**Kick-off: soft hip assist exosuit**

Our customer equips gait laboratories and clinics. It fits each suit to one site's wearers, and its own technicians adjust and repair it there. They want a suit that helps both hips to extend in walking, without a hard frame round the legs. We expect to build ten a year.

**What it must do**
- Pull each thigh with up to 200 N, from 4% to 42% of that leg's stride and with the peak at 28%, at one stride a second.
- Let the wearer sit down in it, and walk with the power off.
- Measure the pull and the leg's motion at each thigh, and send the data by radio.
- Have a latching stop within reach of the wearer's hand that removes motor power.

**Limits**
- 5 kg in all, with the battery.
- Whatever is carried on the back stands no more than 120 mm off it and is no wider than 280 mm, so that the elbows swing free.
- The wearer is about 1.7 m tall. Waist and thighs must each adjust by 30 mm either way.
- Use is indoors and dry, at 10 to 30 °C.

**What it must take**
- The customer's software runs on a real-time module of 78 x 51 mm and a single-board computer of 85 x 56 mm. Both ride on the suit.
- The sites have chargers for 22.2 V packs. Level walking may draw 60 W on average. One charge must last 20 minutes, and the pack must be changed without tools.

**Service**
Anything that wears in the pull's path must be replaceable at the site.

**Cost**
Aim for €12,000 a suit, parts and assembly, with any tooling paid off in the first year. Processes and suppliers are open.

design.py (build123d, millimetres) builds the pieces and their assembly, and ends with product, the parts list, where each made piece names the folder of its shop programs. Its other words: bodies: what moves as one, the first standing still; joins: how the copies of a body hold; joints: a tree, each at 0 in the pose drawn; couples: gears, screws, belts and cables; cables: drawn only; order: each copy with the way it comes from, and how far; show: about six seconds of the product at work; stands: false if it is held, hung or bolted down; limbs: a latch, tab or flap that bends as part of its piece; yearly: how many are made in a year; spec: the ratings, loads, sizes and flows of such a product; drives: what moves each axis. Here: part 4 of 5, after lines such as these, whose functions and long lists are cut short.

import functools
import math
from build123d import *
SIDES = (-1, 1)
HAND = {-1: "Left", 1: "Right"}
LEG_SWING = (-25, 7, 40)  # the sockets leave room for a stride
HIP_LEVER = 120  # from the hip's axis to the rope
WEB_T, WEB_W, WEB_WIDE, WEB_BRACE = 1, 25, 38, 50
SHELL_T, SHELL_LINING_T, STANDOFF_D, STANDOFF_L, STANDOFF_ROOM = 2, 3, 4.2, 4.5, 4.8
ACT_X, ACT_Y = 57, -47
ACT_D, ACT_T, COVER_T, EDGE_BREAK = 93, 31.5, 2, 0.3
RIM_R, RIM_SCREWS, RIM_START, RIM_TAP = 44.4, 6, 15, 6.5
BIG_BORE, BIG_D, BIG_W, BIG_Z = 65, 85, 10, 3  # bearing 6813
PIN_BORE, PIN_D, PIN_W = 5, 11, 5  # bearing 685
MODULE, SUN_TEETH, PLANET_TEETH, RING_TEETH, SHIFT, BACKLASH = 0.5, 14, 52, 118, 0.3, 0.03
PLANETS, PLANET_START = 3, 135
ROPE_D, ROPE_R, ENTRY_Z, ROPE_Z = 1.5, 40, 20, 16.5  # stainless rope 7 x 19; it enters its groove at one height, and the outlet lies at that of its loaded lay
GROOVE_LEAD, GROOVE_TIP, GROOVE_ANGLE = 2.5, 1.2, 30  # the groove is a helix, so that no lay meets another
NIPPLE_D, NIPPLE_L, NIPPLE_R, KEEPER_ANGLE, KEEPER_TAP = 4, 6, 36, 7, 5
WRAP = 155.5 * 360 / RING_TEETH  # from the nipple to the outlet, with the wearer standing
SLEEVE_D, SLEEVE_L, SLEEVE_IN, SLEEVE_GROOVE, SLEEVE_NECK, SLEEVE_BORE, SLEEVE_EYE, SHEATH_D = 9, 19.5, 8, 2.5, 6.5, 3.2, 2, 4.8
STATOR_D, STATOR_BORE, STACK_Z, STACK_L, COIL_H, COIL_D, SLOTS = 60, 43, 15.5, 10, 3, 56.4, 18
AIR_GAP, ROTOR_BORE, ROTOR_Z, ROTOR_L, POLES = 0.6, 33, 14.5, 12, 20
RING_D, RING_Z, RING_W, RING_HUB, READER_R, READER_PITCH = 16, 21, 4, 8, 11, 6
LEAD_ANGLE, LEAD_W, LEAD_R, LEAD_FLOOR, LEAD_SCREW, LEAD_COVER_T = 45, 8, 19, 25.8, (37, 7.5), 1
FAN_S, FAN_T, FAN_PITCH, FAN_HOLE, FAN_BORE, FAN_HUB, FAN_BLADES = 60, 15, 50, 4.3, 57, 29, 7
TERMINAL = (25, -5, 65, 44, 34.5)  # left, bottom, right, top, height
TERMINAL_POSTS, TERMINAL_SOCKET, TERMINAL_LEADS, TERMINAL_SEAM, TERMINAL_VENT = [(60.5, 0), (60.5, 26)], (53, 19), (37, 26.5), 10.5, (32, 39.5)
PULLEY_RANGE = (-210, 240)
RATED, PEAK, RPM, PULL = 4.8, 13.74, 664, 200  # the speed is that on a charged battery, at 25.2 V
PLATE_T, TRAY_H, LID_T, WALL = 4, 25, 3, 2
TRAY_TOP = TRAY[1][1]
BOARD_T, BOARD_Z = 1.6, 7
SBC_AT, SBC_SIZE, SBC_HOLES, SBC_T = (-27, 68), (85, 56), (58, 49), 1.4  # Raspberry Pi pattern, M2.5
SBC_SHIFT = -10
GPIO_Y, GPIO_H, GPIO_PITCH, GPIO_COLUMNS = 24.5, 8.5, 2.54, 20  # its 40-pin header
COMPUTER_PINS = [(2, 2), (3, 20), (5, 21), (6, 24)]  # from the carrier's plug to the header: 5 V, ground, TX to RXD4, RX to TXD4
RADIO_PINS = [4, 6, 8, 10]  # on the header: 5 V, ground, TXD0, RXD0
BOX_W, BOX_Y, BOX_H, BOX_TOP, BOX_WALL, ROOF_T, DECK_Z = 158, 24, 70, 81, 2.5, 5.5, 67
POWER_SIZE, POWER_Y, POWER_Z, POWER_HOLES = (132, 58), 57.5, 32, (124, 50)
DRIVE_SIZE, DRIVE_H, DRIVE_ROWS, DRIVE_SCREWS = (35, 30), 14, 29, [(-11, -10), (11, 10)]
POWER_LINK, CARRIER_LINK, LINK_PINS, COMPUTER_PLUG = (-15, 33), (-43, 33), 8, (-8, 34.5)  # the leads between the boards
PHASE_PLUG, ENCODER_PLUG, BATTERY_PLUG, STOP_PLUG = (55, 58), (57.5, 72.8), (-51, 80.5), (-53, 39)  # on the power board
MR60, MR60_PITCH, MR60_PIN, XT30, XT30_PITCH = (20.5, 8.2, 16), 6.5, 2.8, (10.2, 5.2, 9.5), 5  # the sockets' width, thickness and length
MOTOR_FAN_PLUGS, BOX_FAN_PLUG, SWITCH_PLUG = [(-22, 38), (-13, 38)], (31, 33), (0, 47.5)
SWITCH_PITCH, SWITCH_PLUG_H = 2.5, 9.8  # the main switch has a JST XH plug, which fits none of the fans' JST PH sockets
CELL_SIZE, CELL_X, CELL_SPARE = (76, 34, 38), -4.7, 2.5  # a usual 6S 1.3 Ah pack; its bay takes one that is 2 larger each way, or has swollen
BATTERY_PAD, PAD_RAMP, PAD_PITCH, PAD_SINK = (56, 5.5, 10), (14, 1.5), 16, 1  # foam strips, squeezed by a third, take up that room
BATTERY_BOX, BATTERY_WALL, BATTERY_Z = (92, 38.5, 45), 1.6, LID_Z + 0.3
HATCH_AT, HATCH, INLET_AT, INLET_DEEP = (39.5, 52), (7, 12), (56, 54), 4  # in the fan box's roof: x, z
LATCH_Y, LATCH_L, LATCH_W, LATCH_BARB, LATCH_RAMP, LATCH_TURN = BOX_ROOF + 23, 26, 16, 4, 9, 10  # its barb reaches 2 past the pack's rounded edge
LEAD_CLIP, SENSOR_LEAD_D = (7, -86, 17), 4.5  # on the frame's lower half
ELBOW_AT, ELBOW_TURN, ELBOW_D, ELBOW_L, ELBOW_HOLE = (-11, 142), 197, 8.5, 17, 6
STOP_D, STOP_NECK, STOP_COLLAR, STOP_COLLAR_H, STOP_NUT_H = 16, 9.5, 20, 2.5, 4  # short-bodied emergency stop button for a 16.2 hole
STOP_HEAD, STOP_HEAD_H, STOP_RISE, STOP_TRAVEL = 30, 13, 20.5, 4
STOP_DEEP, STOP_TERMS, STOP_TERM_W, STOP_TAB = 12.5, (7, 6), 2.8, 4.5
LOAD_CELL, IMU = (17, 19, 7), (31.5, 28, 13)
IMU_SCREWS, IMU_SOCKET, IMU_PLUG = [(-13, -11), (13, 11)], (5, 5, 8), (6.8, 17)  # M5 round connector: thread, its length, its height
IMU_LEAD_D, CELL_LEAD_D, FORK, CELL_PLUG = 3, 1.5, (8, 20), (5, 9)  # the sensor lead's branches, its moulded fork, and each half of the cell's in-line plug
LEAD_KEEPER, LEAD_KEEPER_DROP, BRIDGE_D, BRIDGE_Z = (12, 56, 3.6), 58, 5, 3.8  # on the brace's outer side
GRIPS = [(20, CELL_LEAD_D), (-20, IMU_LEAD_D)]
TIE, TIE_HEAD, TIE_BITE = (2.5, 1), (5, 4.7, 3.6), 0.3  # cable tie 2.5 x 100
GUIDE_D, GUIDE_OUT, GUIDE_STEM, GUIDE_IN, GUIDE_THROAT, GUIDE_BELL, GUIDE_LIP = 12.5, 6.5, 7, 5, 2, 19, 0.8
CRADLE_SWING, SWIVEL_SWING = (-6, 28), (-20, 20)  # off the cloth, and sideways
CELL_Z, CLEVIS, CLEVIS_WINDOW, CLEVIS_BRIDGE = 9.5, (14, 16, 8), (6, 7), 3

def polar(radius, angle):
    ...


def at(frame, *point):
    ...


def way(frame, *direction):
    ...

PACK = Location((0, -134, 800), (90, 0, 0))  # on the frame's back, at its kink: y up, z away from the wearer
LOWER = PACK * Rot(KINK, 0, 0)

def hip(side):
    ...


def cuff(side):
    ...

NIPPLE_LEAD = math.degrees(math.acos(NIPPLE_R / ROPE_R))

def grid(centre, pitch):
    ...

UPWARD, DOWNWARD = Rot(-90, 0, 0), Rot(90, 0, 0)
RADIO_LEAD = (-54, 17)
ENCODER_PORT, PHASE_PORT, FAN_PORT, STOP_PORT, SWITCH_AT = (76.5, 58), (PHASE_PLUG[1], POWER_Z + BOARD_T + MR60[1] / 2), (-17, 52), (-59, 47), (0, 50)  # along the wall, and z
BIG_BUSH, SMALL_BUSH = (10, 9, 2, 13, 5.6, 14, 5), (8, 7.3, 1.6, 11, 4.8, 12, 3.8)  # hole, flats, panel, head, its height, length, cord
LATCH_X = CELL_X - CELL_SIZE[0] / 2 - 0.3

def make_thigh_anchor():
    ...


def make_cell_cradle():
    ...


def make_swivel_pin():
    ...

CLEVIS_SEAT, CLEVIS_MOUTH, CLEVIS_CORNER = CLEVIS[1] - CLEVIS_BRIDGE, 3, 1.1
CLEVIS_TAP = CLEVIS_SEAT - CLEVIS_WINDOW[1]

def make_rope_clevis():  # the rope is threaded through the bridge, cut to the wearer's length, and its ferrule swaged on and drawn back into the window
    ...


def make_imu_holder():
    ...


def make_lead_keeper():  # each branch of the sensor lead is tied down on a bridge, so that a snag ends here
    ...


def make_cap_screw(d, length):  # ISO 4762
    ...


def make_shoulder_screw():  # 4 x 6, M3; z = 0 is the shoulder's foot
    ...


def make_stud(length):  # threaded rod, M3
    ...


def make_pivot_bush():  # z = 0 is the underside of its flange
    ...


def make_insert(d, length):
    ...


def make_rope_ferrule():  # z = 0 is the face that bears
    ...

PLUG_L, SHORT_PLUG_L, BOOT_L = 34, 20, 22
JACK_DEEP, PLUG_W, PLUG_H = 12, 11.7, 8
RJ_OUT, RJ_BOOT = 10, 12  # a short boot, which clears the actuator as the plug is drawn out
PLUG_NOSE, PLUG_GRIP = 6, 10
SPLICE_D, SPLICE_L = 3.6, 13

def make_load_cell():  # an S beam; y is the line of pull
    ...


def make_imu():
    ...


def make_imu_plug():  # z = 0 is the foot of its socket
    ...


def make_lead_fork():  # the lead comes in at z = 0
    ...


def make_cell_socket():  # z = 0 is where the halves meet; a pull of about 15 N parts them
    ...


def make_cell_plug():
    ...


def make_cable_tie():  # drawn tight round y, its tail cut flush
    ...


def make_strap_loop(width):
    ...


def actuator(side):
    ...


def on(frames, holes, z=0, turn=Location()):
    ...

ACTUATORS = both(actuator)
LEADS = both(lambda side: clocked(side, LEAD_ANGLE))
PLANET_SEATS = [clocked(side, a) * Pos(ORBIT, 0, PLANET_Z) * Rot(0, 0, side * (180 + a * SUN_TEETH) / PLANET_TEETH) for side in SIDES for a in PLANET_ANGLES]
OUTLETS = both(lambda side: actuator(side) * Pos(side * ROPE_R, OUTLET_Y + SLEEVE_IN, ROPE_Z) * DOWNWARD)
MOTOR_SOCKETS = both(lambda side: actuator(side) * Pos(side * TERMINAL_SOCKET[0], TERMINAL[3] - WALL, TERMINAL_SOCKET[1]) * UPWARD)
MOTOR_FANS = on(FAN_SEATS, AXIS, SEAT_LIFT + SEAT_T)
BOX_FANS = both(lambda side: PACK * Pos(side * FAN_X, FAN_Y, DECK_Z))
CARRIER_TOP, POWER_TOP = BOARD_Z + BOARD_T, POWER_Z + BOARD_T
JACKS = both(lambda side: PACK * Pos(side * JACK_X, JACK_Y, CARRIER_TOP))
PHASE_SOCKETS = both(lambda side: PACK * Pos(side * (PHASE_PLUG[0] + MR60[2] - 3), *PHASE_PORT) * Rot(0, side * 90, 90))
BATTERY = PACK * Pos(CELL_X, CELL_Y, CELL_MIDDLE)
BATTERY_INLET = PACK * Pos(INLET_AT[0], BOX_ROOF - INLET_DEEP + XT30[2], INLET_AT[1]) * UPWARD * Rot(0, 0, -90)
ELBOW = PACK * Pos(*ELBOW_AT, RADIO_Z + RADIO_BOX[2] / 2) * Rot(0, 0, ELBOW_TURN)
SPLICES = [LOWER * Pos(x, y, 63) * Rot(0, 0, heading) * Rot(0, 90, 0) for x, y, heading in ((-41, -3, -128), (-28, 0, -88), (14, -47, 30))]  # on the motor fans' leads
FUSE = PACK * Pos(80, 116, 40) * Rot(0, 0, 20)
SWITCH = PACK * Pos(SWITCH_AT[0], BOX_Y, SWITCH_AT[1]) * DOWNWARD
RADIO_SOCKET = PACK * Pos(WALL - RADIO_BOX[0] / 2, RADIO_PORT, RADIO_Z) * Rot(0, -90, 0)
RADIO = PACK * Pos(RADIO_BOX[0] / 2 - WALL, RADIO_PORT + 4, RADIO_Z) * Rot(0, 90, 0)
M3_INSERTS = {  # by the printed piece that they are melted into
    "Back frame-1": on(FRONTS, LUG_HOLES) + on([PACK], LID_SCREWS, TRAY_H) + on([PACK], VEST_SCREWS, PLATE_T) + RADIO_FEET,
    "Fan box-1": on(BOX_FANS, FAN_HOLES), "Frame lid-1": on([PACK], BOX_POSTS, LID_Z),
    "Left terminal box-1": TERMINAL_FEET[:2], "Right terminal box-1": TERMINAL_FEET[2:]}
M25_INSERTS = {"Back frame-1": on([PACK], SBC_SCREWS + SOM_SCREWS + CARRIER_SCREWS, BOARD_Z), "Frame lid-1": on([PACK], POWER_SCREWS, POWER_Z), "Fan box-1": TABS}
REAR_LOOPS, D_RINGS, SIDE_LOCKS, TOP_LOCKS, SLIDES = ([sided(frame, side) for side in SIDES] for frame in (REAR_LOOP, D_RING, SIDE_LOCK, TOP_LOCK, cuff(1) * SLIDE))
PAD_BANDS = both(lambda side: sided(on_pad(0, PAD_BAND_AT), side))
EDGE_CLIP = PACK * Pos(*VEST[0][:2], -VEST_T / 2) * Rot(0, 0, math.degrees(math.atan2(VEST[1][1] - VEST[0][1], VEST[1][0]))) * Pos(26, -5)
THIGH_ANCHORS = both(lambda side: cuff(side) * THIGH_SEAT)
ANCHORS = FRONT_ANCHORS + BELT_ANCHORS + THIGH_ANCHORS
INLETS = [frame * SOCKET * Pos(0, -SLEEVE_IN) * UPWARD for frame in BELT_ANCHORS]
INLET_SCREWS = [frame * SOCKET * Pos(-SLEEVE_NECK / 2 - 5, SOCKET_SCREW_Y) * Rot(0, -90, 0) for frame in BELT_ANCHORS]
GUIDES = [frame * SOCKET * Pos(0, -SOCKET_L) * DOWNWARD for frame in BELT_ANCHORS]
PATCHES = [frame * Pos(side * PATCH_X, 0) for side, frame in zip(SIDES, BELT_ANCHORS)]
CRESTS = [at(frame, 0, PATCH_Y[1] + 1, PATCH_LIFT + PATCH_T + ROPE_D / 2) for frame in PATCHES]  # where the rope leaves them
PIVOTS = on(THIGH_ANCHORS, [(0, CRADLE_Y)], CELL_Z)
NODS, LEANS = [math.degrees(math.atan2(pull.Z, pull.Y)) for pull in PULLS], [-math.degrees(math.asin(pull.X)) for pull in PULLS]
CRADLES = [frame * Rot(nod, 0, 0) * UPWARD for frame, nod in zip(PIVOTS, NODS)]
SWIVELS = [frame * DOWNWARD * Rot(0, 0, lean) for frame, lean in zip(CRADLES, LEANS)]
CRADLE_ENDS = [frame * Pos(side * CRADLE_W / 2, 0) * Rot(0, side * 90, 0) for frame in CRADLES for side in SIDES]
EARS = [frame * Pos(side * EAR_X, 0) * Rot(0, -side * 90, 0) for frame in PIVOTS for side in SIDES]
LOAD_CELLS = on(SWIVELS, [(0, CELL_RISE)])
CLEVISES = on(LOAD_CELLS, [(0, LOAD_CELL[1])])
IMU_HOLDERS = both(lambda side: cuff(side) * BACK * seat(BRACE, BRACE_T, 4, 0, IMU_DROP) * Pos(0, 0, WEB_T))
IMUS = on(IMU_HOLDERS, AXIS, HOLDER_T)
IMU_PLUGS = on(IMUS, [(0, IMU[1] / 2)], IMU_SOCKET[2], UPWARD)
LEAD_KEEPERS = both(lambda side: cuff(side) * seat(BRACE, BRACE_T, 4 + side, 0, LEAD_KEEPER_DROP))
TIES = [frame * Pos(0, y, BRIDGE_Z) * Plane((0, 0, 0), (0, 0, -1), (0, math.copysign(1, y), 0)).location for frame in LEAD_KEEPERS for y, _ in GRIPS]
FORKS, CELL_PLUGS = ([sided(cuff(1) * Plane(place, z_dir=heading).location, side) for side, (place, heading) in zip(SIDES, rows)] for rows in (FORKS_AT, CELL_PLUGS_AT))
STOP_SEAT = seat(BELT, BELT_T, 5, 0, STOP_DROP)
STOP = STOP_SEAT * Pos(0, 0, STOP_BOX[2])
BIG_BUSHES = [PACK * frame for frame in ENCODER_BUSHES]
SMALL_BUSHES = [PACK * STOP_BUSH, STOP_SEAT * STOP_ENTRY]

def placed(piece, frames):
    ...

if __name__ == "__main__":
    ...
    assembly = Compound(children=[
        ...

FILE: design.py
        *placed(make_strap_loop(WEB_BRACE), SLIDES),  # Brace loop
        *placed(make_thigh_anchor(), THIGH_ANCHORS),  # Thigh anchor
        *placed(make_cell_cradle(), CRADLES),  # Cell cradle
        *placed(make_pivot_bush(), EARS),  # Cradle bush
        *placed(make_shoulder_screw(), CRADLE_ENDS),  # Cradle screw
        *placed(make_swivel_pin(), SWIVELS),  # Swivel pin
        *placed(make_load_cell(), LOAD_CELLS),  # Load cell
        *placed(make_stud(17), on(LOAD_CELLS, [(0, 5)], 0, UPWARD)),  # Swivel stud
        *placed(make_stud(10), on(CLEVISES, [(0, 5)], 0, UPWARD)),  # Cell stud
        *placed(make_rope_clevis(), CLEVISES),  # Rope clevis
        *placed(make_rope_ferrule(), on(CLEVISES, [(0, CLEVIS_SEAT)], 0, UPWARD)),  # Rope ferrule
        *placed(make_imu_holder(), IMU_HOLDERS),  # IMU holder
        *placed(make_insert(2, 3), on(IMUS, IMU_SCREWS)),  # Insert M2
        *placed(make_imu(), IMUS),  # IMU
        *placed(make_cap_screw(2, 6), on(IMUS, IMU_SCREWS, 3)),  # IMU screw
        *placed(make_imu_plug(), IMU_PLUGS),  # IMU plug
        *placed(make_lead_keeper(), LEAD_KEEPERS),  # Lead keeper
        *placed(make_cable_tie(), TIES),  # Cable tie
        *placed(make_lead_fork(), FORKS),  # Lead fork
        *placed(make_cell_socket(), CELL_PLUGS),  # Cell socket
        *placed(make_cell_plug(), CELL_PLUGS),  # Cell plug
    ])


# ---- Cables
def run(frame, side, *points, body="trunk"):
    """Points of the right side, on either side; a point may carry its heading as three more numbers."""
    return [(body, at(frame, side * p[0], *p[1:3]), way(frame, side * p[3], *p[4:]) if p[3:] else None) for p in points]


def cable(d, finish, stops):
    points = []
    for k, (body, point, heading) in enumerate(stops):
        chords = [(b[1] - a[1]).normalized() for a, b in zip(stops, stops[1:])][max(k - 1, 0):k + 1]
        points.append([body, listed(point), listed((heading or chords[0] + chords[-1]).normalized())])
    return {"d": d, "finish": finish, "through": points}


def through(frame, bush, outward=1):
    """The two ends of a strain relief bushing, as a lead passes them."""
    return run(frame, 1, *[(0, 0, z, 0, 0, outward) for z in (bush[4] - bush[5], bush[4])[::outward]])


def listed(vector):
    return [round(v, 3) for v in vector]


WORLD = Location()
PLUG_TOP = POWER_TOP + 8


def rope_cables(side):
    """The rope and its sheath. The sheath bows rearward, no tighter than its least bend radius of 65, and draws straight as the belt gives."""
    k, hand = SIDES.index(side), HAND[side].lower()
    bow = {-1: [(109, -145, 633, 0.3, -0.55, -0.8), (116, -160, 582, -0.05, 0, -1), (111, -149, 543, -0.15, 0.5, -0.8)],
           1: [(97, -146, 633, 0, -0.6, -0.85), (104, -162, 586, 0.2, 0, -0.95), (108, -149, 542, -0.05, 0.55, -0.9)]}[side]
    sheath = run(OUTLETS[k], 1, *[(0, 0, z, 0, 0, 1) for z in (SLEEVE_IN + 0.2, SLEEVE_L)]) + run(WORLD, side, *bow) + run(INLETS[k], 1, *[(0, 0, z, 0, 0, -1) for z in (SLEEVE_L, SLEEVE_IN + 0.2)])
    lead, lay = Vector(polar(1, WRAP + NIPPLE_LEAD - 90)), WRAP - NIPPLE_LEAD
    start = Vector(*polar(NIPPLE_R, WRAP), ENTRY_Z) + lead * (NIPPLE_D / 2)
    groove = [(*polar(ROPE_R, a), ENTRY_Z - GROOVE_LEAD * (lay - a) / 360, *polar(1, a - 90), -GROOVE_LEAD / math.tau / ROPE_R) for a in [lay * n / 15 for n in range(15, -1, -1)]]
    rope = run(ACTUATORS[k], side, (*start, *lead), *groove[:-1], body=f"{hand} pulley") + run(ACTUATORS[k], side, groove[-1]) + run(OUTLETS[k], 1, (0, 0, 0, 0, 0, 1))
    rope += sheath + run(GUIDES[k], 1, (0, 0, -GUIDE_IN, 0, 0, 1)) + [("trunk", CRESTS[k], None)] + run(CLEVISES[k], 1, *[(0, y, 0, 0, -1, 0) for y in (CLEVIS[1] + 6, CLEVIS_SEAT)], body=f"{hand} thigh")
    return [cable(ROPE_D, "stainless steel", rope), cable(SHEATH_D, "black plastic", sheath)]


def sensor_cables(side):
    """The sensor lead down to its fork, and its two branches; each is tied to the brace, and goes on in a loop."""
    k, hand = SIDES.index(side), HAND[side].lower()
    thigh, (x, y, z), red = f"{hand} thigh", LEAD_CLIP, "#d8322c rubber"
    round_hip = {-1: [(16, -133, 640), (48, -137, 585), (92, -142, 562), (132, -120, 588), (168, -78, 586), (204, -46, 515), (254, -40, 390)],
                 1: [(14, -130, 640), (56, -133, 580), (116, -134, 548), (178, -90, 496), (236, -42, 400)]}[side]
    lead = run(JACKS[k], 1, (0, -RJ_OUT - RJ_BOOT, 2.1 + PLUG_H / 2, 0, -1, 0)) + run(LOWER, side, (x - 1.5, ACT_Y, 19), *[(x, y + end, z, 0, -1, 0) for end in (8, -8)])
    lead += run(WORLD, side, *round_hip) + run(FORKS[k], 1, (0, 0, 0, 0, 0, 1), body=thigh)

    def hung(*points):
        return run(cuff(side), side, *points, body=thigh)

    def tied(grip, ahead):
        return run(LEAD_KEEPERS[k], side, *[(ahead * end * LEAD_KEEPER[0] / 2, grip[0], BRIDGE_Z + (BRIDGE_D - grip[1] + TIE_BITE) / 2, ahead, 0, 0) for end in SIDES], body=thigh)

    cell, imu = (run(FORKS[k], 1, (0, -side * n * FORK[0] / 5, FORK[1], 0, 0, 1), body=thigh) for n in SIDES)
    imu += hung(*{-1: [(138, -88, -75), (108, -80, -130), (66, -80, -132), (42, -78, -98)], 1: [(86, -72, -50), (66, -86, -108), (41, -79, -98)]}[side]) + tied(GRIPS[1], 1)
    imu += hung((88, -22, -74), (91, 22, -62), (66, 68, -36), (38, 89, -8), (15, 97, -3)) + run(IMU_PLUGS[k], 1, (0, 0, IMU_PLUG[1], 0, 0, -1), body=thigh)
    socket, plug = (run(CELL_PLUGS[k], 1, (0, 0, end * CELL_PLUG[1], 0, 0, 1), body=thigh) for end in SIDES)
    cell += hung(*{-1: [(126, -76, -35), (112, -72, -98), (100, -69, -110)], 1: []}[side]) + socket
    bridge = plug + hung(*{-1: [(78, -52, -48)], 1: [(80, -44, -110), (76, -56, -122), (78, -64, -104), (80, -56, -50)]}[side])
    bridge += tied(GRIPS[0], -1) + hung((42, -88, -46), (38, -106, -32), (26, -102, -18))
    bridge += run(LOAD_CELLS[k], side, (LOAD_CELL[0] / 2, LOAD_CELL[1] / 2, 0, -1, 0, 0), body=f"{hand} load cell")
    return [cable(SENSOR_LEAD_D, "black rubber", lead), cable(IMU_LEAD_D, "black rubber", imu), cable(CELL_LEAD_D, red, cell), cable(CELL_LEAD_D, red, bridge)]


# Every lead from the fan box to the power board has a loop, so that it is plugged in with the box held 70 off; so has the link under the lid.
def side_cables(side):
    k = SIDES.index(side)
    frame, slot, cables = ACTUATORS[k], LEADS[k], rope_cables(side)
    for n, colour in zip((-1, 0, 1), ("#d8322c", "#e8b81c", "black")):
        stops = run(PHASE_SOCKETS[k], 1, (MR60_PITCH * n, 0, PLUG_GRIP, 0, 0, 1)) + run(PACK, side, (95, 58 + 3.4 * n, 43), (108 + 2.6 * n, 42 + n, 50, 0, -1, 0), (101 + 2.8 * n, 14, 40))
        stops += run(frame, side, (TERMINAL_LEADS[0] + 2.8 * n, TERMINAL[3] - 1, TERMINAL_LEADS[1], -0.1, -1, 0))
        stops += run(slot, 1, *[(r, -2.4 * n * side, LEAD_FLOOR + 1.4, -1, 0, 0) for r in (ACT_D / 2 - 1, COIL_D / 2)])
        cables.append(cable(2.2, f"{colour} rubber", stops))
    cores = run(PACK, side, (*ENCODER_PLUG, PLUG_TOP, 0, 0, 1), (61, 63, 50, 0.3, -1, 0), (69, 49, 52, 0, -1, 0.3), (63, 41, 57, -1, 0, 0.5), (55, 50, 60, 0, 1, 0), (58, 68, 59))
    cables.append(cable(2.4, "grey rubber", cores + through(BIG_BUSHES[k], BIG_BUSH)))
    stops = through(BIG_BUSHES[k], BIG_BUSH) + run(PACK, side, (103, 87, 52, 0.8, 0.1, -0.6), (113, 72, 40, 0, -1, -0.4))
    cables.append(cable(BIG_BUSH[-1], "black rubber", stops + run(MOTOR_SOCKETS[k], 1, *[(0, 0, PLUG_L + z, 0, 0, -1) for z in (BOOT_L, 0)])))
    cables.append(cable(1.5, "grey rubber", run(MOTOR_SOCKETS[k], 1, (0, 0, -10, 0, 0, -1)) + run(frame, side, (54, 25, 25, 0.2, 0, 1), (49, 34, 30.3, -0.6, 0.8, 0))
                        + run(slot, 1, *[(r, 0, z, -1, 0, 0) for r, z in ((49, 30.3), (23, 30.3), (READER_R + 2.5, 28))])))
    for n, colour in zip(SIDES, ("#d8324c", "#3448a8")):
        left, right, last = [run(splice, 1, *[(0, 0.7 * n, end * SPLICE_L / 2, 0, 0, 1) for end in SIDES]) for splice in SPLICES]
        aside = LOWER * Pos(0.6 * n, 0, 0.6 * n)
        swoop = {-1: left + run(aside, 1, (-52, -34, 66), (-40, -54, 65), (-21, -42, 60), (-16, -20, 50)),
                 1: right + run(aside, 1, (-19, -38, 63)) + last + run(aside, 1, (22, -30, 58), (20, -19, 46))}[side]
        stops = run(PACK, 1, (MOTOR_FAN_PLUGS[k][0] + n, MOTOR_FAN_PLUGS[k][1], PLUG_TOP, 0, 0, 1), (FAN_PORT[0] + 2 * side + 0.8 * n, BOX_Y + 1, FAN_PORT[1], 0, -1, 0))
        cables.append(cable(1.3, f"{colour} rubber", stops + swoop + run(MOTOR_FANS[k], 1, *[(0.8 * n, -FAN_S / 2 - y, 2, 0, 1, 0) for y in (4, 0)])))
        cables.append(cable(1.3, f"{colour} rubber", run(PACK * Pos(side * BOX_FAN_PLUG[0], BOX_FAN_PLUG[1] + 0.7 * n), side, (side * n, 0, PLUG_TOP, 0, 0, 1), (7, 1, 47, 1, 0, 0), (29, 4, 47, 1, 0, 0),
                                                         (35, 4, 53, 0, 0, 1), (29, 4, 59, -1, 0, 0), (7, 1, 59, -1, 0, 0), (side * n, 0, DECK_Z, 0, 0, 1))))
    return cables + sensor_cables(side)


def stop_lead(aside=0, over=0):
    """The way of the stop button's lead, or of one of its four cores: through the frame's clip, and in a loop beside the left sensor lead."""
    _, y, z = LEAD_CLIP
    stops = through(SMALL_BUSHES[0] * Pos(aside, over), SMALL_BUSH) + run(PACK * Pos(0, -aside, over), 1, (-43, 2, 43, 1, -0.1, -0.3), (-18, 1, 36, 1, -0.2, -0.2))
    stops += run(LOWER * Pos(-aside, 0, over), 1, (0, -14, 27, 0, -1, -0.3), *[(0, y + end, z, 0, -1, 0) for end in (8, -8)])
    stops += run(Pos(0, -over, aside), 1, (-10, -130, 637), (-46, -133, 578), (-92, -137, 557), (-130, -110, 566), (-146, -72, 584))
    return stops + through(SMALL_BUSHES[1] * Pos(aside, over), SMALL_BUSH, -1)


def battery_cables():
    cell_end, (x, y), (hatch, z) = CELL_X + CELL_SIZE[0] / 2, BATTERY_PLUG, HATCH_AT
    red, black = "#d8322c rubber", "black rubber"
    plus, minus = (run(BATTERY_INLET, 1, (n * XT30_PITCH / 2, 0, -XT30[2], 0, 0, -1)) for n in SIDES)
    return [
        *[cable(3, colour, run(PACK, 1, (cell_end, 119.5, INLET_AT[1] + n * XT30_PITCH / 2, 1, 0, 0), (46, 120, INLET_AT[1] + n * XT30_PITCH / 2, 1, 0, 0))
                + run(BATTERY_INLET, 1, (n * XT30_PITCH / 2, 0, PLUG_GRIP, 0, 0, -1))) for n, colour in zip(SIDES, (red, black))],
        cable(3, red, plus + run(PACK, 1, (48, 79.5, z - 0.5, -1, 0, 0), (hatch, 89, z - 1, 0, 1, 0), (hatch, 100, z - 3, 0, 1, -0.3), (50, 111, 44, 1, 0, -0.2)) + run(FUSE, 1, (-12, -3, -2, 1, 0, 0))),
        cable(3, red, run(FUSE, 1, (-12, 1, 2.5, -1, 0, 0)) + run(PACK, 1, (50, 114, 47, -1, 0, 0.3), (hatch, 103, z + 1, 0, -1, 0.2), (hatch, 90, z + 2.5, 0, -1, 0), (29, 80, 53, -1, 0, 0),
                                                                 (x + 13, y, 53, -1, 0, 0), (x + XT30_PITCH / 2, y, 43, 0, 0, -1))),
        cable(3, black, minus + run(PACK, 1, (46, 79.5, 57, -1, 0, 0), (x + 11, y, 57, -1, 0, 0), (x - XT30_PITCH / 2, y, 43, 0, 0, -1)))]


def gpio_pin(pin):
    """The tip of a pin of the computer's header; the even ones stand along the board's edge."""
    column, row = divmod(pin - 1, 2)
    return SBC_AT[0] + SBC_SHIFT + GPIO_PITCH * (column - (GPIO_COLUMNS - 1) / 2), SBC_AT[1] + GPIO_Y + GPIO_PITCH * (row - 0.5), BOARD_Z + SBC_T + GPIO_H


def pack_cables():
    colours, corners = ["#d8322c rubber", "black rubber", "#e8b81c rubber", "#3448a8 rubber"], grid((0, 0), (2, 2))
    cables = [*battery_cables(), cable(SMALL_BUSH[-1], "black rubber", stop_lead())]
    for n in SIDES:
        cables.append(cable(1.4, colours[0], run(SWITCH, 1, (0, 3.5 * n, -19, 0, 0, -1)) + run(PACK * Pos(SWITCH_PLUG[0], 0), n, (4, 58, 59), (4, 76, 59, 0, 1, 0), (3, 82, 53, 0, 0, -1),
                                                                                             (2, 76, 47, 0, -1, 0), (2, 53, 49, 0, -1, 0),
                                                                                             (SWITCH_PITCH / 2, SWITCH_PLUG[1], POWER_TOP + SWITCH_PLUG_H, 0, 0, -1))))
    for n, (block, tab), colour in zip((-3, -1, 1, 3), corners, colours):
        loop = run(PACK * Pos(STOP_PLUG[0] + n, 0), 1, (0, STOP_PLUG[1], PLUG_TOP - 2, 0, 0, 1), (-2, 45, 44, -0.3, 1, 0), (-4, 66, 44, 0, 1, 0), (-4, 71, 49, 0, 0, 1), (-4, 66, 54, 0, -1, 0))
        cables.append(cable(1.2, colour, loop + stop_lead(0.7 * block, 0.7 * tab) + run(STOP, 1, (block * STOP_TERMS[0] / 2, tab * STOP_TERMS[1] / 2, -tab - STOP_DEEP - STOP_TAB / 2, 0, 1, 0))))
    for (plug_pin, pin), colour in zip(COMPUTER_PINS, colours):
        x, tip = COMPUTER_PLUG[0] + 2 * plug_pin - 7, gpio_pin(pin)
        stops = run(PACK, 1, (x, COMPUTER_PLUG[1], CARRIER_TOP + 7, 0, 1, 0.2), ((x + tip[0]) / 2, 62, 16), (tip[0], 86, 18, 0, 1, 0.2), (*tip, 0, 1, -1))
        cables.append(cable(1.5, colour, stops))
    (start, y), (end, _) = POWER_LINK, CARRIER_LINK
    for k in range(LINK_PINS):
        n, middle, z = 2 * k - LINK_PINS + 1, (start + end) / 2, TRAY_H - 5
        cables.append(cable(1.2, colours[k % 4], run(PACK, 1, (start + n, y, POWER_Z - 6, 0, 0, -1), (start + n, y + 6, z, 0, 1, 0), (start + n, 66, z, 0, 1, 0), (middle, 66 + start + n - middle, z, -1, 0, 0),
                                                     (end - n, 66, z, 0, -1, 0), (end - n, y + 6, z, 0, -1, 0), (end - n, y, CARRIER_TOP + 6, 0, 0, -1))))
    loop = [(-54, 134, 28), (-74, 131, 24), (-80, 141, 22), (-85, 130, 27), (-92, 118, 30), (-108, 110, 32), (-108, 121, 30), (-86, 124, 25), (-66, 123, 22)]
    for (pair, n), pin, colour in zip(corners, RADIO_PINS, colours):  # the radio's supply comes in by the elbow, its data by the round socket
        hole = (RADIO_LEAD[0] + 0.8 * n, TRAY_TOP + 3, RADIO_LEAD[1] + 3 + 0.8 * pair, 0, -1, 0)
        if pair < 0:
            outside, inside = run(ELBOW, 1, (ELBOW_L, 0.7 * n, ELBOW_D / 2, 1, 0, 0)) + run(PACK * Pos(0, 0, -0.7 * n), 1, *loop), run(ELBOW, 1, (0, 0.7 * n, -WALL - 2, 0, 0, -1))
        else:
            outside = run(RADIO_SOCKET, 1, (n, 0, SHORT_PLUG_L, 0, 0, 1)) + run(PACK * Pos(-n, -n, -n), 1, (-65, 132, 14), (-71, 123, 18))
            inside = run(RADIO_SOCKET, 1, (n, 0, -10, 0, 0, -1))
        cables.append(cable(1.3, colour, outside + run(PACK, 1, hole, (hole[0], 99, *hole[2:]), (*gpio_pin(pin), 0, -1, -1))))
        cables.append(cable(1.3, colour, inside + run(RADIO, 1, (0, 0.8 * n - 3 * pair - 1, -32, 0, 0, 1))))
    return cables


# ---- Copies; those of the left side are numbered first
def every(piece, count, first=0):
    return [f"{piece}-{first + k + 1}" for k in range(count)]


def of(side, piece, count=1, first=0):
    return every(piece, count, first + count * SIDES.index(side))


def one(side, piece):
    return of(side, piece)[0]


def own(side, piece):
    return f"{HAND[side]} {piece}-1"


def inserts(piece, hosts):
    names = iter(every(piece, sum(map(len, hosts.values()))))
    return [(next(names), host, frame) for host, frames in hosts.items() for frame in frames]


INSERTS = inserts("Insert M3", M3_INSERTS) + inserts("Insert M2.5", M25_INSERTS) + inserts("Insert M2", {f"IMU holder-{k + 1}": on([IMUS[k]], IMU_SCREWS) for k in (0, 1)})


def made(name, material, finish):
    return {name: {"folder": name.lower().replace(" ", "_"), "material": material, "finish": finish}}


def thread(male, d, pitch, start, end):
    return {"male": male, "d": d, "pitch": pitch, "from": list(start), "to": list(end)}


def along_z(male, d, pitch, start, end):
    return [thread(male, d, pitch, (0, 0, start), (0, 0, end))]


def bought(name, grams, finish, material=None, threads=None):
    return {"bought": name, "grams": grams, "finish": finish, **({"material": material} if material else {}), **({"threads": threads} if threads else {})}


ALLOY, HARD_ALLOY, SHEET_ALLOY, GEAR_STEEL = "aluminium 6061-T6", "aluminium 7075-T6", "aluminium 5052-H32", "case-hardening steel 16MnCr5"
GUIDE_STEEL, BRONZE, ACETAL = "stainless steel 420", "phosphor bronze", "acetal (POM)"
BLACK, CREAM, ANODISED = "#26272b plastic", "#e4e0cb plastic", "#232428 anodised"
CLOTH, PADDING, WEBBING, VELOUR = "#2b2c35 fabric", "#383944 fabric", "#242428 fabric", "#141417 fabric"
DUMMY = {"bought": "jointed fitting dummy", "prop": True, "material": "foam", "finish": "#ececee fabric"}
MOTOR = "frameless brushless motor 60 x 10, 22 V, 250 rpm/V, 0.57 N m at 15 A rated, 1.63 N m at 43 A peak"

ENCODER = "incremental magnetic encoder, 16 mm ring and read head, 5 V"
FAN = "axial fan 60 x 60 x 15, 12 V 1.5 W, 28 m3/h"
BIG_BEARING, SUN_BEARING = "ball bearing 6813-ZZ, 65 x 85 x 10", "ball bearing MR84-ZZ, 4 x 8 x 3"
GX_SOCKET, SENSOR_LEAD, BUCKLE_NAME = "GX12 panel socket with nut, 6 pins, 3 A", "moulded RJ45 plug of a shielded sensor lead", "two-part chest buckle for 25 mm webbing, acetal"
RADIO_NAME, AERIAL = "2.4 GHz serial radio module with SMA bulkhead jack and nut, 5 V 0.5 W", "2.4 GHz stub aerial, SMA"
STOP_NAME = "short-bodied emergency stop button 16 mm, 30 mm head, 17 deep, twist release, 2 NC"
SMA, CELL_PAIR = (6.35, 0.706), "miniature push-fit in-line plug and socket, keyed, 4 pins, 1 A"
MR60_PAIR, XT30_PAIR = "MR60 board socket and plug, 3 pins, 30 A, 60 A in pulses", "XT30 socket and plug, 2 pins, 15 A, 30 A in pulses"
TEXTILES = {
    PADDING: ["Left shoulder pad", "Right shoulder pad"],
    VELOUR: ["Left pad lining", "Right pad lining", "Back cushion", "Waist belt", "Vest panel", "Loop patch", "Belt loop tape", "Thigh brace", "Shell lining"],
    CLOTH: ["Hip yoke", "Belt flap", "Left brace strap", "Right brace strap", "Left brace tongue", "Right brace tongue"],
    WEBBING: [f"{hand} {strap}" for hand in HAND.values() for strap in ("yoke strap", "lifter strap", "side strap", "strap end", "pad binding", "brace binding")]
    + ["Chest strap", "Pad band", "Narrow tab", "Wide tab", "Brace band", "Flap tape", "Flap binding", "Belt binding", "Yoke binding", "Belt hook tape", "Brace hook tape"]}
MADE = [
    (ALLOY, ANODISED, ["Left housing", "Right housing", "Front cover", "Bottom cover", "Lead cover", "Heat sink", "Front anchor", "Belt anchor", "Thigh anchor", "Cell cradle", "Rope clevis"]),
    (ALLOY, "aluminium", ["Backing plate"]), (SHEET_ALLOY, "aluminium", ["Back plate", "Thigh shell"]), (ACETAL, BLACK, ["Wear patch"]),
    (HARD_ALLOY, "aluminium", ["Carrier", "Rotor hub"]), (HARD_ALLOY, "#55565a hard anodised", ["Left pulley", "Right pulley"]),
    (GEAR_STEEL, "steel", ["Sun shaft", "Planet"]), ("alloy steel 42CrMo4", "steel", ["Planet pin"]),
    (GUIDE_STEEL, "blackened steel", ["Rope guide"]), (BRONZE, "bronze", ["Swivel pin"]),
    ("PA12", CREAM, ["Back frame", "Frame lid"]),
    ("PA12", BLACK, ["Fan box", "Battery box", "Radio box", "Left terminal box", "Right terminal box", "Fan seat", "IMU holder", "Lead keeper", "Stop box"]),
    ("FR4", "green plastic", ["Power board", "Carrier board"]), ("foam", "black rubber", ["Battery pad", "Anchor pad"]),
    *[("fabric", finish, names) for finish, names in TEXTILES.items()]]
STANDARD = {
    "Rim screw": "ISO4762 M2x6", "Encoder screw": "ISO4762 M2x6", "Lead cover screw": "ISO4762 M2x4", "Carrier screw": "ISO10642 M3x10", "Outlet set screw": "ISO4026 M3x5",
    "Lug screw": "ISO7380 M3x6", "Box screw": "ISO10642 M3x8", "Motor fan screw": "ISO7380 M3x25", "Box fan screw": "ISO7380 M3x20", "Lid screw": "ISO7380 M3x8",
    "Board screw": "ISO4762 M2.5x6", "Module screw": "ISO4762 M2.5x16", "Heat sink screw": "ISO4762 M2x6", "Vest screw": "ISO7380 M3x12", "Anchor set screw": "ISO4026 M3x5",
    "Radio screw": "ISO7380 M3x10", "Fan box screw": "ISO4762 M3x8", "Cover dowel": "ISO2338 2x6",
    "Anchor screw": "ISO7380 M3x6", "Swivel stud": "ROD M3x17", "Cell stud": "ROD M3x10", "IMU screw": "ISO4762 M2x6",
    "Shell standoff": f"STANDOFF M3x{STANDOFF_L}", "Insert M3": "INSERT M3x4", "Insert M2.5": "INSERT M2.5x4", "Insert M2": "INSERT M2x3", "Planet bearing inner": "BEARING 685", "Planet bearing outer": "BEARING 685"}
BRIGHT = ["Rim screw", "Lug screw", "Box fan screw", "Board screw", "Lid screw", "Anchor screw", "Anchor set screw", "IMU screw"]
PIECES = {
    **{key: entry for material, finish, names in MADE for name in names for key, entry in made(name, material, finish).items()},
    **{name: {"bought": size, **({"finish": "stainless steel"} if name in BRIGHT else {})} for name, size in STANDARD.items()},
    "Dummy trunk": {**DUMMY, "grams": 1500}, "Dummy leg": {**DUMMY, "grams": 300},
    "Pulley bearing inner": bought(BIG_BEARING, 45, "steel"), "Pulley bearing outer": bought(BIG_BEARING, 81, "steel"),
    "Sun bearing inner": bought(SUN_BEARING, 0.2, "steel"), "Sun bearing outer": bought(SUN_BEARING, 0.4, "steel"),
    "Motor stator": bought(MOTOR, 82, "steel"), "Motor winding": bought(MOTOR, 16, "copper"), "Motor rotor": bought(MOTOR, 42, "nickel"),
    "Encoder ring": bought(ENCODER, 4, "dark grey plastic"),
    "Encoder head": bought(ENCODER, 1.5, "black plastic", threads=[thread(False, 2, 0.4, (READER_R, s * READER_PITCH / 2, 0), (READER_R, s * READER_PITCH / 2, -5.5)) for s in SIDES]),
    "Rope nipple": bought("barrel nipple 4 x 6, swaged on a 1.5 mm rope", 0.5, "brass", "brass"),
    "Keeper screw": bought("flanged button head screw ISO 7380-2 M3 x 4", 0.5, "blackened steel", "steel", along_z(True, 3, 0.5, 0, -4)),
    "Rope ferrule": bought("copper stop sleeve 4.5 x 6, tinned, swaged on a 1.5 mm rope", 0.7, "nickel", "copper"),
    "Sheath sleeve": bought("grooved end sleeve 9 x 19.5, crimped on a PTFE-lined coil-wound 4.8 mm Bowden sheath", 2.4, ANODISED, "aluminium"),
    "Cradle screw": bought("shoulder screw 4 x 6, M3, 12.9", 1.7, "steel", "alloy steel 12.9", along_z(True, 3, 0.5, -1.5, -7)),
    "Cradle bush": bought("flanged plain bush 4 x 5.5 x 4, flange 9.5, plastic", 0.12, "dark grey plastic", "filled pa6 with solid lubricant"),
    "Phase socket": bought(MR60_PAIR, 5, BLACK), "Phase plug": bought(MR60_PAIR, 4, BLACK),
    "Battery socket": bought(XT30_PAIR, 0.9, BLACK), "Battery plug": bought(XT30_PAIR, 0.9, BLACK),
    "Splice sleeve": bought("white shrink sleeve 3.6 x 13 over a lead's splice", 0.1, "white plastic"),
    "Radio lead elbow": bought("moulded right-angle strain relief on a two-core lead, hole 6", 1.5, "black rubber", "TPE"),
    "Round socket": bought(GX_SOCKET, 5, "nickel", threads=along_z(True, 12, 1, 0, 9.5)), "Socket nut": bought(GX_SOCKET, 1, "nickel", threads=along_z(False, 12, 1, 0, 2)),
    "Encoder plug": bought("GX12 cable plug with boot, 6 pins, 3 A", 11, "nickel", threads=along_z(False, 12, 1, 4.5, 9.5)),
    "Plug boot": bought("GX12 cable plug with boot, 6 pins, 3 A", 2, "#a4a6a8 rubber"),
    "Radio plug": bought("short GX12 cable plug, 6 pins, 3 A", 8, "nickel", threads=along_z(False, 12, 1, 4.5, 9.5)),
    "Fan frame": bought(FAN, 24.4, BLACK), "Fan rotor": bought(FAN, 16.8, BLACK),
    "Black fan guard": bought("wire fan guard 60 mm, black", 9, "blackened steel", "steel"), "Bright fan guard": bought("wire fan guard 60 mm, nickel plated", 9, "nickel", "steel"),
    "Controller module": bought("real-time controller module with FPGA, 78 x 51, 5 V 5 W", 78, "aluminium"),
    "Computer": bought("single-board computer 85 x 56, 5 V 4 W", 46, "green plastic"),
    "Sensor socket": bought("RJ45 board socket, shielded", 4, "nickel"), "Sensor plug": bought(SENSOR_LEAD, 3, "nickel"), "Sensor boot": bought(SENSOR_LEAD, 2, "black rubber"),
    "Servo drive": bought("miniature servo drive 35 x 30, 8 to 55 V, 30 A, 60 A peak, CANopen", 18.6, "aluminium", threads=[thread(False, 2, 0.4, (x, y, DRIVE_H), (x, y, DRIVE_H - 5)) for x, y in DRIVE_SCREWS]),
    "Main switch": bought("round rocker switch, hole 15, on-off, 3 A 250 V", 3, "black plastic", "PA6"),
    "Battery": bought("lithium polymer battery 6S 22.2 V 1.3 Ah with protection board and thermistor", 183, "#2c4a8c plastic"),
    "Fuse holder": bought("in-line blade fuse holder with a 15 A fuse, 32 V", 9, "#34353a rubber"),
    "Radio module": bought(RADIO_NAME, 12, "brass", threads=along_z(True, *SMA, 0, 9)), "Aerial nut": bought(RADIO_NAME, 0.4, "brass", threads=along_z(False, *SMA, 0, 2)),
    "Aerial ring": bought(AERIAL, 2, "brass", threads=along_z(False, *SMA, 0, 4.5)), "Aerial": bought(AERIAL, 2, "black plastic"),
    "D ring": bought("D ring 25 mm, acetal, black", 1.5, BLACK, "acetal"), "Ladder lock": bought("ladder lock 25 mm, acetal, black", 4, BLACK, "acetal"),
    "Edge clip": bought("sew-on cable clip for a 5 mm edge, acetal", 1, "#6a6c74 plastic", "acetal"),
    "Shoulder loop": bought("strap loop 38 mm, acetal, black", 2, BLACK, "acetal"), "Brace loop": bought("strap loop 50 mm, acetal, black", 2.5, BLACK, "acetal"),
    "Buckle socket": bought(BUCKLE_NAME, 3.2, BLACK, "acetal"), "Buckle plug": bought(BUCKLE_NAME, 2.8, BLACK, "acetal"),
    "Stop button": bought(STOP_NAME, 5, "black plastic", threads=along_z(True, STOP_D, 1, -STOP_NECK, -0.5)), "Stop head": bought(STOP_NAME, 6, "#7c1c18 plastic"),
    "Stop contacts": bought(STOP_NAME, 2, "grey plastic"),
    "Stop lead bushing": bought("strain relief bushing, hole 8 x 7.3, round cord 3.8", 0.5, "black plastic", "PA6"),
    "Encoder lead bushing": bought("strain relief bushing, hole 10 x 9, round cord 5", 1, "black plastic", "PA6"),
    "Stop nut": bought(STOP_NAME, 1.5, "grey plastic", threads=along_z(False, STOP_D, 1, 0.1 - WALL - STOP_NUT_H, -WALL)),
    "Load cell": bought("miniature S-beam load cell 445 N, M3, 5 V", 9, "#55565a paint", "aluminium",
                        [thread(False, 3, 0.5, (0, 0, 0), (0, 6, 0)), thread(False, 3, 0.5, (0, LOAD_CELL[1], 0), (0, LOAD_CELL[1] - 6, 0))]),
    "IMU": bought("inertial sensor 31.5 x 28 x 13 with CAN, 5 V 0.3 W", 9, "#34353a plastic",
                  threads=[thread(True, IMU_SOCKET[0], 0.5, *[(0, IMU[1] / 2 + y, IMU_SOCKET[2]) for y in (0, IMU_SOCKET[1])])]),
    "IMU plug": bought("moulded M5 cable plug, 4 pins, 1 A", 2, "black rubber", threads=along_z(False, IMU_SOCKET[0], 0.5, 1, IMU_SOCKET[1])),
    "Lead fork": bought("moulded cable splitter 8 x 20, one lead into two", 1, "black rubber", "TPE"),
    "Cell socket": bought(CELL_PAIR, 0.5, BLACK), "Cell plug": bought(CELL_PAIR, 0.5, BLACK),
    "Cable tie": {**bought("cable tie 2.5 x 100, nylon, 80 N", 0.3, BLACK, "pa66"), "flexible": True}}
PIECES["Rope clevis"]["threads"] = [thread(False, 3, 0.5, (0, 0, 0), (0, CLEVIS_TAP, 0))]

FANS = ["left motor fan", "right motor fan", "left box fan", "right box fan"]
OUT, REARWARD, ABOVE = way(LOWER, 0, 0, 1), way(PACK, 0, 0, 1), Vector(0, 0, 1)


def bodies(side):
    hand = HAND[side].lower()
    brace = ["Dummy leg", "Thigh brace", "Brace band", "Brace hook tape", "Brace loop", "Thigh anchor", "Thigh shell", "Shell lining", "IMU holder", "IMU", "IMU plug",
             "Left brace binding", "Right brace binding", "Lead keeper", "Lead fork", "Cell plug", "Cell socket"]
    return {
        f"{hand} thigh": [one(side, piece) for piece in brace] + [own(side, "brace strap"), own(side, "brace tongue")] + of(side, "Cradle bush", 2) + of(side, "Insert M2", 2)
        + of(side, "IMU screw", 2) + of(side, "Shell standoff", 4) + of(side, "Anchor screw", 4, 16) + of(side, "Cable tie", 2),
        f"{hand} cradle": of(side, "Cell cradle") + of(side, "Cradle screw", 2),
        f"{hand} load cell": [one(side, piece) for piece in ("Swivel pin", "Swivel stud", "Load cell", "Cell stud", "Rope clevis", "Rope ferrule")],
        f"{hand} pulley": [own(side, "pulley")] + [one(side, piece) for piece in ("Pulley bearing inner", "Rope nipple", "Keeper screw")],
        f"{hand} rotor": [one(side, piece) for piece in ("Sun shaft", "Rotor hub", "Motor rotor", "Encoder ring")] + of(side, "Sun bearing inner", 2),
        **{f"{hand} planet {k + 1}": [of(side, "Planet", PLANETS)[k], of(side, "Planet bearing outer", PLANETS)[k]] for k in range(PLANETS)}}


def hinge(name, moves, frame, axis, **more):
    return {"name": name, "type": "hinge", "on": "trunk", "moves": moves, "at": listed(frame.position), "axis": [round(v, 6) for v in axis], **more}


def joints(side):
    hand, paying_out, n = HAND[side].lower(), OUT * -side, SIDES.index(side)
    return [hinge(f"{hand} pulley", f"{hand} pulley", actuator(side) * Pos(0, 0, BIG_Z + BIG_W / 2), paying_out, range=list(PULLEY_RANGE)),
            hinge(f"{hand} rotor", f"{hand} rotor", actuator(side) * Pos(0, 0, ROTOR_Z), -paying_out),
            *[hinge(f"{hand} planet {k + 1}", f"{hand} planet {k + 1}", PLANET_SEATS[PLANETS * SIDES.index(side) + k] * Pos(0, 0, PIN_W / 2), paying_out) for k in range(PLANETS)],
            # The hip is the wearer's own; past its extension the rope's stroke only stretches belt, brace and flesh
            hinge(f"{hand} hip", f"{hand} thigh", hip(side), (1, 0, 0), range=[LEG_SWING[0], PULLEY_RANGE[1] * ROPE_R / HIP_LEVER]),
            hinge(f"{hand} cradle", f"{hand} cradle", PIVOTS[n], way(PIVOTS[n], 1, 0, 0), on=f"{hand} thigh", range=[round(a - NODS[n], 1) for a in CRADLE_SWING], holds_by="load"),
            hinge(f"{hand} swivel", f"{hand} load cell", SWIVELS[n], off(SWIVELS[n]), on=f"{hand} cradle", range=[round(a - LEANS[n], 1) for a in SWIVEL_SWING], holds_by="load")]


def couples(side):
    hand, planets = HAND[side].lower(), of(side, "Planet", PLANETS)
    return [*[{"follows": f"{hand} planet {k + 1}", "drive": f"{hand} pulley", "ratio": RING_TEETH / PLANET_TEETH, "between": [planets[k], own(side, "pulley")]} for k in range(PLANETS)],
            {"follows": f"{hand} rotor", "drive": f"{hand} planet 1", "ratio": PLANET_TEETH / SUN_TEETH, "between": [one(side, "Sun shaft"), planets[0]]},
            # The rope only pulls, its lever falls from 120 to 90 as the thigh comes forward, and part of its stroke stretches belt, brace and flesh
            {"follows": f"{hand} hip", "drive": f"{hand} pulley", "ratio": ROPE_R / HIP_LEVER, "cable": True}]


def joins(side):
    def n(piece, first=0):
        return of(side, piece, 1, first)[0] if piece[0].isupper() else own(side, piece)

    pad, sun_seats = n("shoulder pad"), (n("Front cover"), n("Bottom cover"))
    pressed = [(n("Pulley bearing inner"), n("pulley")), (n("Rotor hub"), n("Sun shaft")),
               *[(pin, n("Front cover")) for pin in of(side, "Planet pin", PLANETS)], *zip(of(side, "Planet bearing outer", PLANETS), of(side, "Planet", PLANETS)),
               *zip(of(side, "Sun bearing outer", 2), sun_seats), *[(dowel, n("housing")) for dowel in of(side, "Cover dowel", 2)],
               (n("Rope guide"), n("Belt anchor")), *[(bush, n("Thigh anchor")) for bush in of(side, "Cradle bush", 2)],
               *[(standoff, n("Thigh shell")) for standoff in of(side, "Shell standoff", 4)]]
    glued = [(n("Motor stator"), n("Bottom cover")), (n("Motor rotor"), n("Rotor hub")), (n("Encoder ring"), n("Sun shaft")),
             *[(n("Anchor pad", first), n("Backing plate", first)) for first in (0, 2)], (n("Shell lining"), n("Thigh shell")),
             *[(n("Swivel stud"), n(piece)) for piece in ("Swivel pin", "Load cell")]]
    sewn = [(n("pad lining"), pad), (n("Wide tab"), pad), (n("Narrow tab"), pad), (n("Narrow tab", 2), pad), (n("Narrow tab", 4), "Vest panel-1"), (n("lifter strap"), pad), (n("yoke strap"), "Vest panel-1"),
            (n("side strap"), "Vest panel-1"), (n("pad binding"), pad), (n("Pad band"), pad), (n("strap end"), "Vest panel-1"), (n("Wear patch"), "Hip yoke-1"),
            *[(n(piece), n("Thigh brace")) for piece in ("Brace band", "Left brace binding", "Right brace binding", "brace tongue")],
            (n("brace strap"), n("Thigh brace")), (n("Brace hook tape"), n("brace strap")), (n("IMU holder"), n("brace tongue")), (n("Lead keeper"), n("Thigh brace"))]
    # Tabs are sewn shut round their bars. Side, lifter, chest and brace straps slide round theirs, and are set by the lock or by hook and loop.
    looped = [(n("Shoulder loop"), n("Wide tab")), (n("Shoulder loop"), n("yoke strap")), (n("D ring"), n("Narrow tab")), (n("Ladder lock"), n("Narrow tab", 2)),
              (n("Ladder lock", 2), n("Narrow tab", 4)), (n("Brace loop"), n("brace tongue"))]
    kinds = {"press": pressed, "glue": glued, "sew": sewn + looped, "tie": [(tie, n("Lead keeper")) for tie in of(side, "Cable tie", 2)],
             "solder": [(n("Sensor socket"), "Carrier board-1"), (n("Servo drive"), "Power board-1"), (n("Phase socket"), "Power board-1")],
             "snap": [(n("Sensor plug"), n("Sensor socket"))], "clamp": [(n("Thigh brace"), n("Dummy leg"))], "rests": [(n("pad lining"), "Dummy trunk-1")]}
    return [[*pair, kind] for kind, pairs in kinds.items() for pair in pairs]


def put(copies, source=None, travel=40):
    copies = [copies] if isinstance(copies, str) else copies
    return {"put": copies, **({"from": [round(v, 6) for v in source], "travel": travel} if source else {})}


def laid(*copies, how="wound"):
    return [{"put": [copy], "in_place": how} for copy in copies]


def group(name, steps, source, travel=60):
    return [{"group": name, "steps": steps}, put(f"@{name}", source, travel)]


def off(frame):
    return way(frame, 0, 0, 1)


def with_inserts(host):
    steps = {}
    for name, piece, frame in INSERTS:
        if piece == host:
            steps.setdefault(tuple(listed(off(frame))), (off(frame), []))[1].append(name)
    return [put(host), *[put(names, source, 10) for source, names in steps.values()]]


def bearing(kind, number):
    return [f"{kind} bearing inner-{number}", f"{kind} bearing outer-{number}"]


def actuator_steps(side):
    k, hand = SIDES.index(side), HAND[side].lower()
    steps = [put(one(side, "Front cover")), put(of(side, "Planet pin", PLANETS), OUT), put(bearing("Sun", 2 * k + 1), OUT)]
    for number in range(PLANETS * k + 1, PLANETS * (k + 1) + 1):
        steps += group(f"planet {number}", [put(f"Planet-{number}"), put(bearing("Planet", number), -OUT)], OUT)
    steps += group(f"{hand} pulley", [put(own(side, "pulley")), put(bearing("Pulley", k + 1), -OUT), put(one(side, "Rope nipple"), OUT), put(one(side, "Keeper screw"), OUT)], OUT)
    steps += [put(one(side, "Carrier"), OUT), put(of(side, "Carrier screw", PLANETS), -OUT)]
    steps += group(f"{hand} housing", [put(own(side, "housing")), *[put(dowel, OUT * end, 10) for dowel, end in zip(of(side, "Cover dowel", 2), SIDES)]], OUT)
    steps += [put(of(side, "Rim screw", RIM_SCREWS), -OUT)]
    steps += group(f"{hand} rotor", [put(one(side, piece), OUT) for piece in ("Sun shaft", "Rotor hub", "Motor rotor", "Encoder ring")], OUT)
    steps += group(f"{hand} stator", [put(one(side, "Bottom cover")), put(bearing("Sun", 2 * k + 2), -OUT), put(of(side, "Motor stator") + of(side, "Motor winding", 2), -OUT),
                                      put(one(side, "Encoder head"), -OUT), put(of(side, "Encoder screw", 2), OUT)], OUT)
    steps += [put(of(side, "Rim screw", RIM_SCREWS, 2 * RIM_SCREWS), OUT), put(one(side, "Lead cover"), OUT), put(of(side, "Lead cover screw", 2), OUT),
              put(one(side, "Sheath sleeve"), off(OUTLETS[k])), put(one(side, "Outlet set screw"), OUT)]
    socket = off(MOTOR_SOCKETS[k])
    terminal = with_inserts(own(side, "terminal box")) + [{"put": of(side, "Round socket"), "path": [listed(-socket * 11), listed((-side * 5, 0, 0)), listed(-OUT * 40)]}, put(one(side, "Socket nut"), socket)]
    return [*group(f"{hand} actuator", steps, OUT), put(of(side, "Lug screw", 3), OUT), *group(f"{hand} terminal box", terminal, OUT), put(of(side, "Box screw", 2), -OUT),
            put(one(side, "Fan seat"), OUT), put(of(side, "Fan frame") + of(side, "Fan rotor"), OUT), put(one(side, "Black fan guard"), OUT), put(of(side, "Motor fan screw", 4), OUT),
            put(of(side, "Encoder plug") + of(side, "Plug boot"), socket)]


def pack_steps():
    carrier = [put("Carrier board-1"), put(every("Sensor socket", 2), REARWARD)]
    power = [put("Power board-1"), put(every("Servo drive", 2), REARWARD), put(every("Heat sink", 2), REARWARD), put(every("Heat sink screw", 4), REARWARD),
             put(every("Phase socket", 2), REARWARD)]
    fan_box = with_inserts("Fan box-1") + [put("Main switch-1", -ABOVE), put("Stop lead bushing-1", -ABOVE), put("Battery socket-1", ABOVE), put(every("Battery pad", 2), ABOVE),
                                           *[put(f"Encoder lead bushing-{k + 1}", off(BIG_BUSHES[k])) for k in (0, 1)],
                                           *[put([f"Fan frame-{k}", f"Fan rotor-{k}"], REARWARD) for k in (3, 4)],
                                           put(every("Bright fan guard", 2), REARWARD), put(every("Box fan screw", 8), REARWARD)]
    lid = [*with_inserts("Frame lid-1"), *group("power board", power, REARWARD), put(every("Board screw", 4, 6), REARWARD)]
    left, right = off(RADIO_SOCKET), off(RADIO)
    radio = [put("Radio box-1"), {"put": ["Round socket-3"], "path": [listed(right * 11), listed(-ABOVE * 50)]}, put("Socket nut-3", left),
             {"put": ["Radio module-1"], "path": [listed(left * 10), listed(-ABOVE * 50)]}, put("Aerial nut-1", right), put("Radio lead elbow-1", REARWARD)]
    return [*with_inserts("Back frame-1"), *actuator_steps(-1), *actuator_steps(1), put("Computer-1", REARWARD), *group("carrier board", carrier, REARWARD),
            put(every("Board screw", 6), REARWARD), put("Controller module-1", REARWARD), put(every("Module screw", 4), REARWARD),
            *[put([f"Sensor plug-{k}", f"Sensor boot-{k}"], -ABOVE, 13) for k in (1, 2)],
            *group("lid", lid, REARWARD), put(every("Lid screw", 4), REARWARD), *group("radio", radio, ABOVE), put(every("Radio screw", 2), ABOVE),
            put(["Aerial ring-1", "Aerial-1"], right), put("Radio plug-1", left),
            *[put(f"Phase plug-{k + 1}", off(PHASE_SOCKETS[k]), 12) for k in (0, 1)], *group("fan box", fan_box, REARWARD), put(every("Fan box screw", 4), REARWARD, 60),
            {"group": "battery box", "steps": [put("Battery box-1"), put(every("Battery pad", 2, 2), left, BATTERY_BOX[0])]},
            {"put": ["@battery box"], "path": [listed(REARWARD * (LID_T + 0.5)), listed(ABOVE * BATTERY_PAD[1]), listed(REARWARD * 60)]}, put(every("Board screw", 4, 10), ABOVE),
            put("Battery-1", left, 90), put("Battery plug-1", ABOVE), put("Fuse holder-1", ABOVE), put(every("Splice sleeve", 3), OUT),
            put("Vest panel-1", -REARWARD), put("Edge clip-1", way(EDGE_CLIP, 0, 1, 0)), put([own(side, "strap end") for side in SIDES], -REARWARD),
            put("Back plate-1", -REARWARD), put(every("Vest screw", 4), -REARWARD), put("Back cushion-1", -REARWARD)]


def anchor_steps(k, plate):
    return [put(plate, off(ANCHORS[k])), put(f"Backing plate-{k + 1}", -off(ANCHORS[k]), 10), put(every("Anchor screw", 4, 4 * k), off(ANCHORS[k])),
            put(f"Anchor pad-{k + 1}", -off(ANCHORS[k]), 10)]


def belt_steps():
    steps = laid("Waist belt-1", "Belt binding-1", "Hip yoke-1", "Yoke binding-1", "Belt loop tape-1", "Belt flap-1", "Belt hook tape-1", "Flap binding-1", "Flap tape-1", "Loop patch-1")
    for k in (0, 1):
        steps += [put(f"Wear patch-{k + 1}", off(PATCHES[k])), *anchor_steps(k, f"Front anchor-{k + 1}")]
        steps += [{"group": f"belt anchor {k + 1}", "steps": [put(f"Belt anchor-{k + 1}"), put(f"Rope guide-{k + 1}", off(GUIDES[k]))]}, *anchor_steps(k + 2, f"@belt anchor {k + 1}")]
        steps += [put(f"Sheath sleeve-{k + 3}", off(INLETS[k]), 12), put(f"Anchor set screw-{k + 1}", off(INLET_SCREWS[k]), 12)]
    stop = [put("Stop box-1"), put(["Stop button-1", "Stop head-1", "Stop contacts-1"], off(STOP)), put("Stop nut-1", -off(STOP)), put("Stop lead bushing-2", off(SMALL_BUSHES[1]))]
    return steps + group("stop", stop, off(STOP_SEAT))


def brace_steps(side):
    k, hand = SIDES.index(side), HAND[side].lower()
    pull, outward, ears = way(SWIVELS[k], 0, 1, 0), off(SWIVELS[k]), (2 * k, 2 * k + 1)
    cell = [put(one(side, "Cell cradle")), put(one(side, "Swivel pin"), outward), *[put(one(side, piece), pull) for piece in ("Swivel stud", "Load cell", "Cell stud", "Rope clevis")],
            put(one(side, "Rope ferrule"), outward)]
    sensor = with_inserts(one(side, "IMU holder")) + [put(one(side, "IMU"), off(IMUS[k])), put(of(side, "IMU screw", 2), off(IMUS[k]))]
    face = off(THIGH_ANCHORS[k])
    shell = [put(one(side, "Thigh shell")), put(of(side, "Shell standoff", 4), -face, 10)]
    return [*laid(*[one(side, piece) for piece in ("Thigh brace", "Brace band", "Left brace binding", "Right brace binding")]), put(one(side, "Brace loop"), off(SLIDES[k])),
            *laid(own(side, "brace tongue"), own(side, "brace strap"), one(side, "Brace hook tape"), how="threaded"), put(one(side, "Lead keeper"), off(LEAD_KEEPERS[k])),
            *group(f"{hand} shell", shell, -face, 30), put(one(side, "Thigh anchor"), face), put(of(side, "Anchor screw", 4, 16), face), put(one(side, "Shell lining"), -face, 30),
            *[put(f"Cradle bush-{n + 1}", off(EARS[n]), 10) for n in ears], *group(f"{hand} load cell", cell, outward),
            *[put(f"Cradle screw-{n + 1}", off(CRADLE_ENDS[n]), 20) for n in ears], *group(f"{hand} IMU", sensor, off(IMUS[k])), put(one(side, "IMU plug"), off(IMU_PLUGS[k]), 10),
            put(one(side, "Lead fork"), ABOVE), put(of(side, "Cell socket") + of(side, "Cell plug"), -ABOVE), *laid(*of(side, "Cable tie", 2), how="tied")]


def vest_steps(side):
    k = SIDES.index(side)
    return [*laid(own(side, "pad lining"), own(side, "shoulder pad"), own(side, "pad binding")), put(one(side, "Pad band"), off(PAD_BANDS[k])),
            put(one(side, "Shoulder loop"), off(REAR_LOOPS[k])), put(one(side, "D ring"), off(D_RINGS[k])),
            put(one(side, "Ladder lock"), off(SIDE_LOCKS[k])), put(of(side, "Ladder lock", 1, 2), ABOVE),
            *laid(one(side, "Wide tab"), *[of(side, "Narrow tab", 1, first)[0] for first in (0, 2, 4)],
                  *[own(side, strap) for strap in ("yoke strap", "lifter strap", "side strap")], how="threaded")]


def stride(left, right):
    return {"move": {"left pulley": left, "right pulley": right}, "seconds": 0.75}


product = {
    "name": "Soft hip assist exosuit",
    "yearly": 10,
    "pieces": PIECES,
    "bodies": {"trunk": ["Dummy trunk-1"], "stop head": ["Stop head-1"], "battery": ["Battery-1"],
               **bodies(-1), **bodies(1), **{fan: [f"Fan rotor-{k + 1}"] for k, fan in enumerate(FANS)}},
    # Anchor screws, cradle screws, studs, set screws and the actuators' screws go in with thread lock.
    "joins": [*joins(-1), *joins(1), *[[name, host, "press"] for name, host, _ in INSERTS],
              *[[a, b, "sew"] for a, b in (("Edge clip-1", "Vest panel-1"), ("Chest strap-1", "Right shoulder pad-1"), ("Narrow tab-7", "Left shoulder pad-1"),
                                           ("Hip yoke-1", "Waist belt-1"), ("Belt flap-1", "Waist belt-1"), ("Flap tape-1", "Belt flap-1"),
                                           ("Loop patch-1", "Belt flap-1"), ("Stop box-1", "Waist belt-1"), ("Buckle socket-1", "Narrow tab-7"),
                                           ("Belt hook tape-1", "Belt flap-1"), ("Belt loop tape-1", "Waist belt-1"), ("Flap binding-1", "Belt flap-1"), ("Yoke binding-1", "Hip yoke-1"),
                                           ("Belt binding-1", "Waist belt-1"))],
              ["Radio lead elbow-1", "Radio box-1", "snap"],
              ["Buckle plug-1", "Buckle socket-1", "snap"], ["Stop lead bushing-2", "Stop box-1", "snap"],
              *[[copy, "Fan box-1", "snap"] for copy in ("Main switch-1", "Stop lead bushing-1", *every("Encoder lead bushing", 2))],
              *[[pad, box, "glue"] for pad, box in zip(every("Battery pad", 4), ["Fan box-1"] * 2 + ["Battery box-1"] * 2)],
              ["Battery socket-1", "Fan box-1", "glue"], ["Back cushion-1", "Back plate-1", "glue"],
              ["Waist belt-1", "Dummy trunk-1", "clamp"]],
    "joints": [*joints(-1), *joints(1), *[hinge(fan, fan, frame * Pos(0, 0, FAN_T / 2), off(frame)) for fan, frame in zip(FANS, MOTOR_FANS + BOX_FANS)],
               {**hinge("stop button", "stop head", STOP * Pos(0, 0, STOP_RISE), -off(STOP), range=[0, STOP_TRAVEL]), "type": "slide"},
               {**hinge("battery", "battery", BATTERY, (-1, 0, 0), range=[0, BATTERY_BOX[0]], comes_out=True, after={"battery latch": LATCH_TURN}), "type": "slide"}],
    "limbs": [{"name": "battery latch", "of": "Battery box-1", "at": listed(at(PACK, LATCH_X + LATCH_L, LATCH_Y, BATTERY_Z + BATTERY_WALL / 2)), "axis": [0, 0, -1], "range": [0, LATCH_TURN],
               "box": [[LATCH_X - LATCH_RAMP - 1, LATCH_Y - LATCH_W / 2 - 0.5, BATTERY_Z - 1], [LATCH_X + LATCH_L - 0.5, LATCH_Y + LATCH_W / 2 + 0.5, BATTERY_Z + BATTERY_WALL + LATCH_BARB + 1]]}],
    "couples": couples(-1) + couples(1),
    "drives": [{"joint": f"{HAND[side].lower()} pulley", "by": [one(side, "Motor stator"), one(side, "Motor rotor")], "rated": RATED, "peak": PEAK, "speed": 6 * RPM} for side in SIDES],
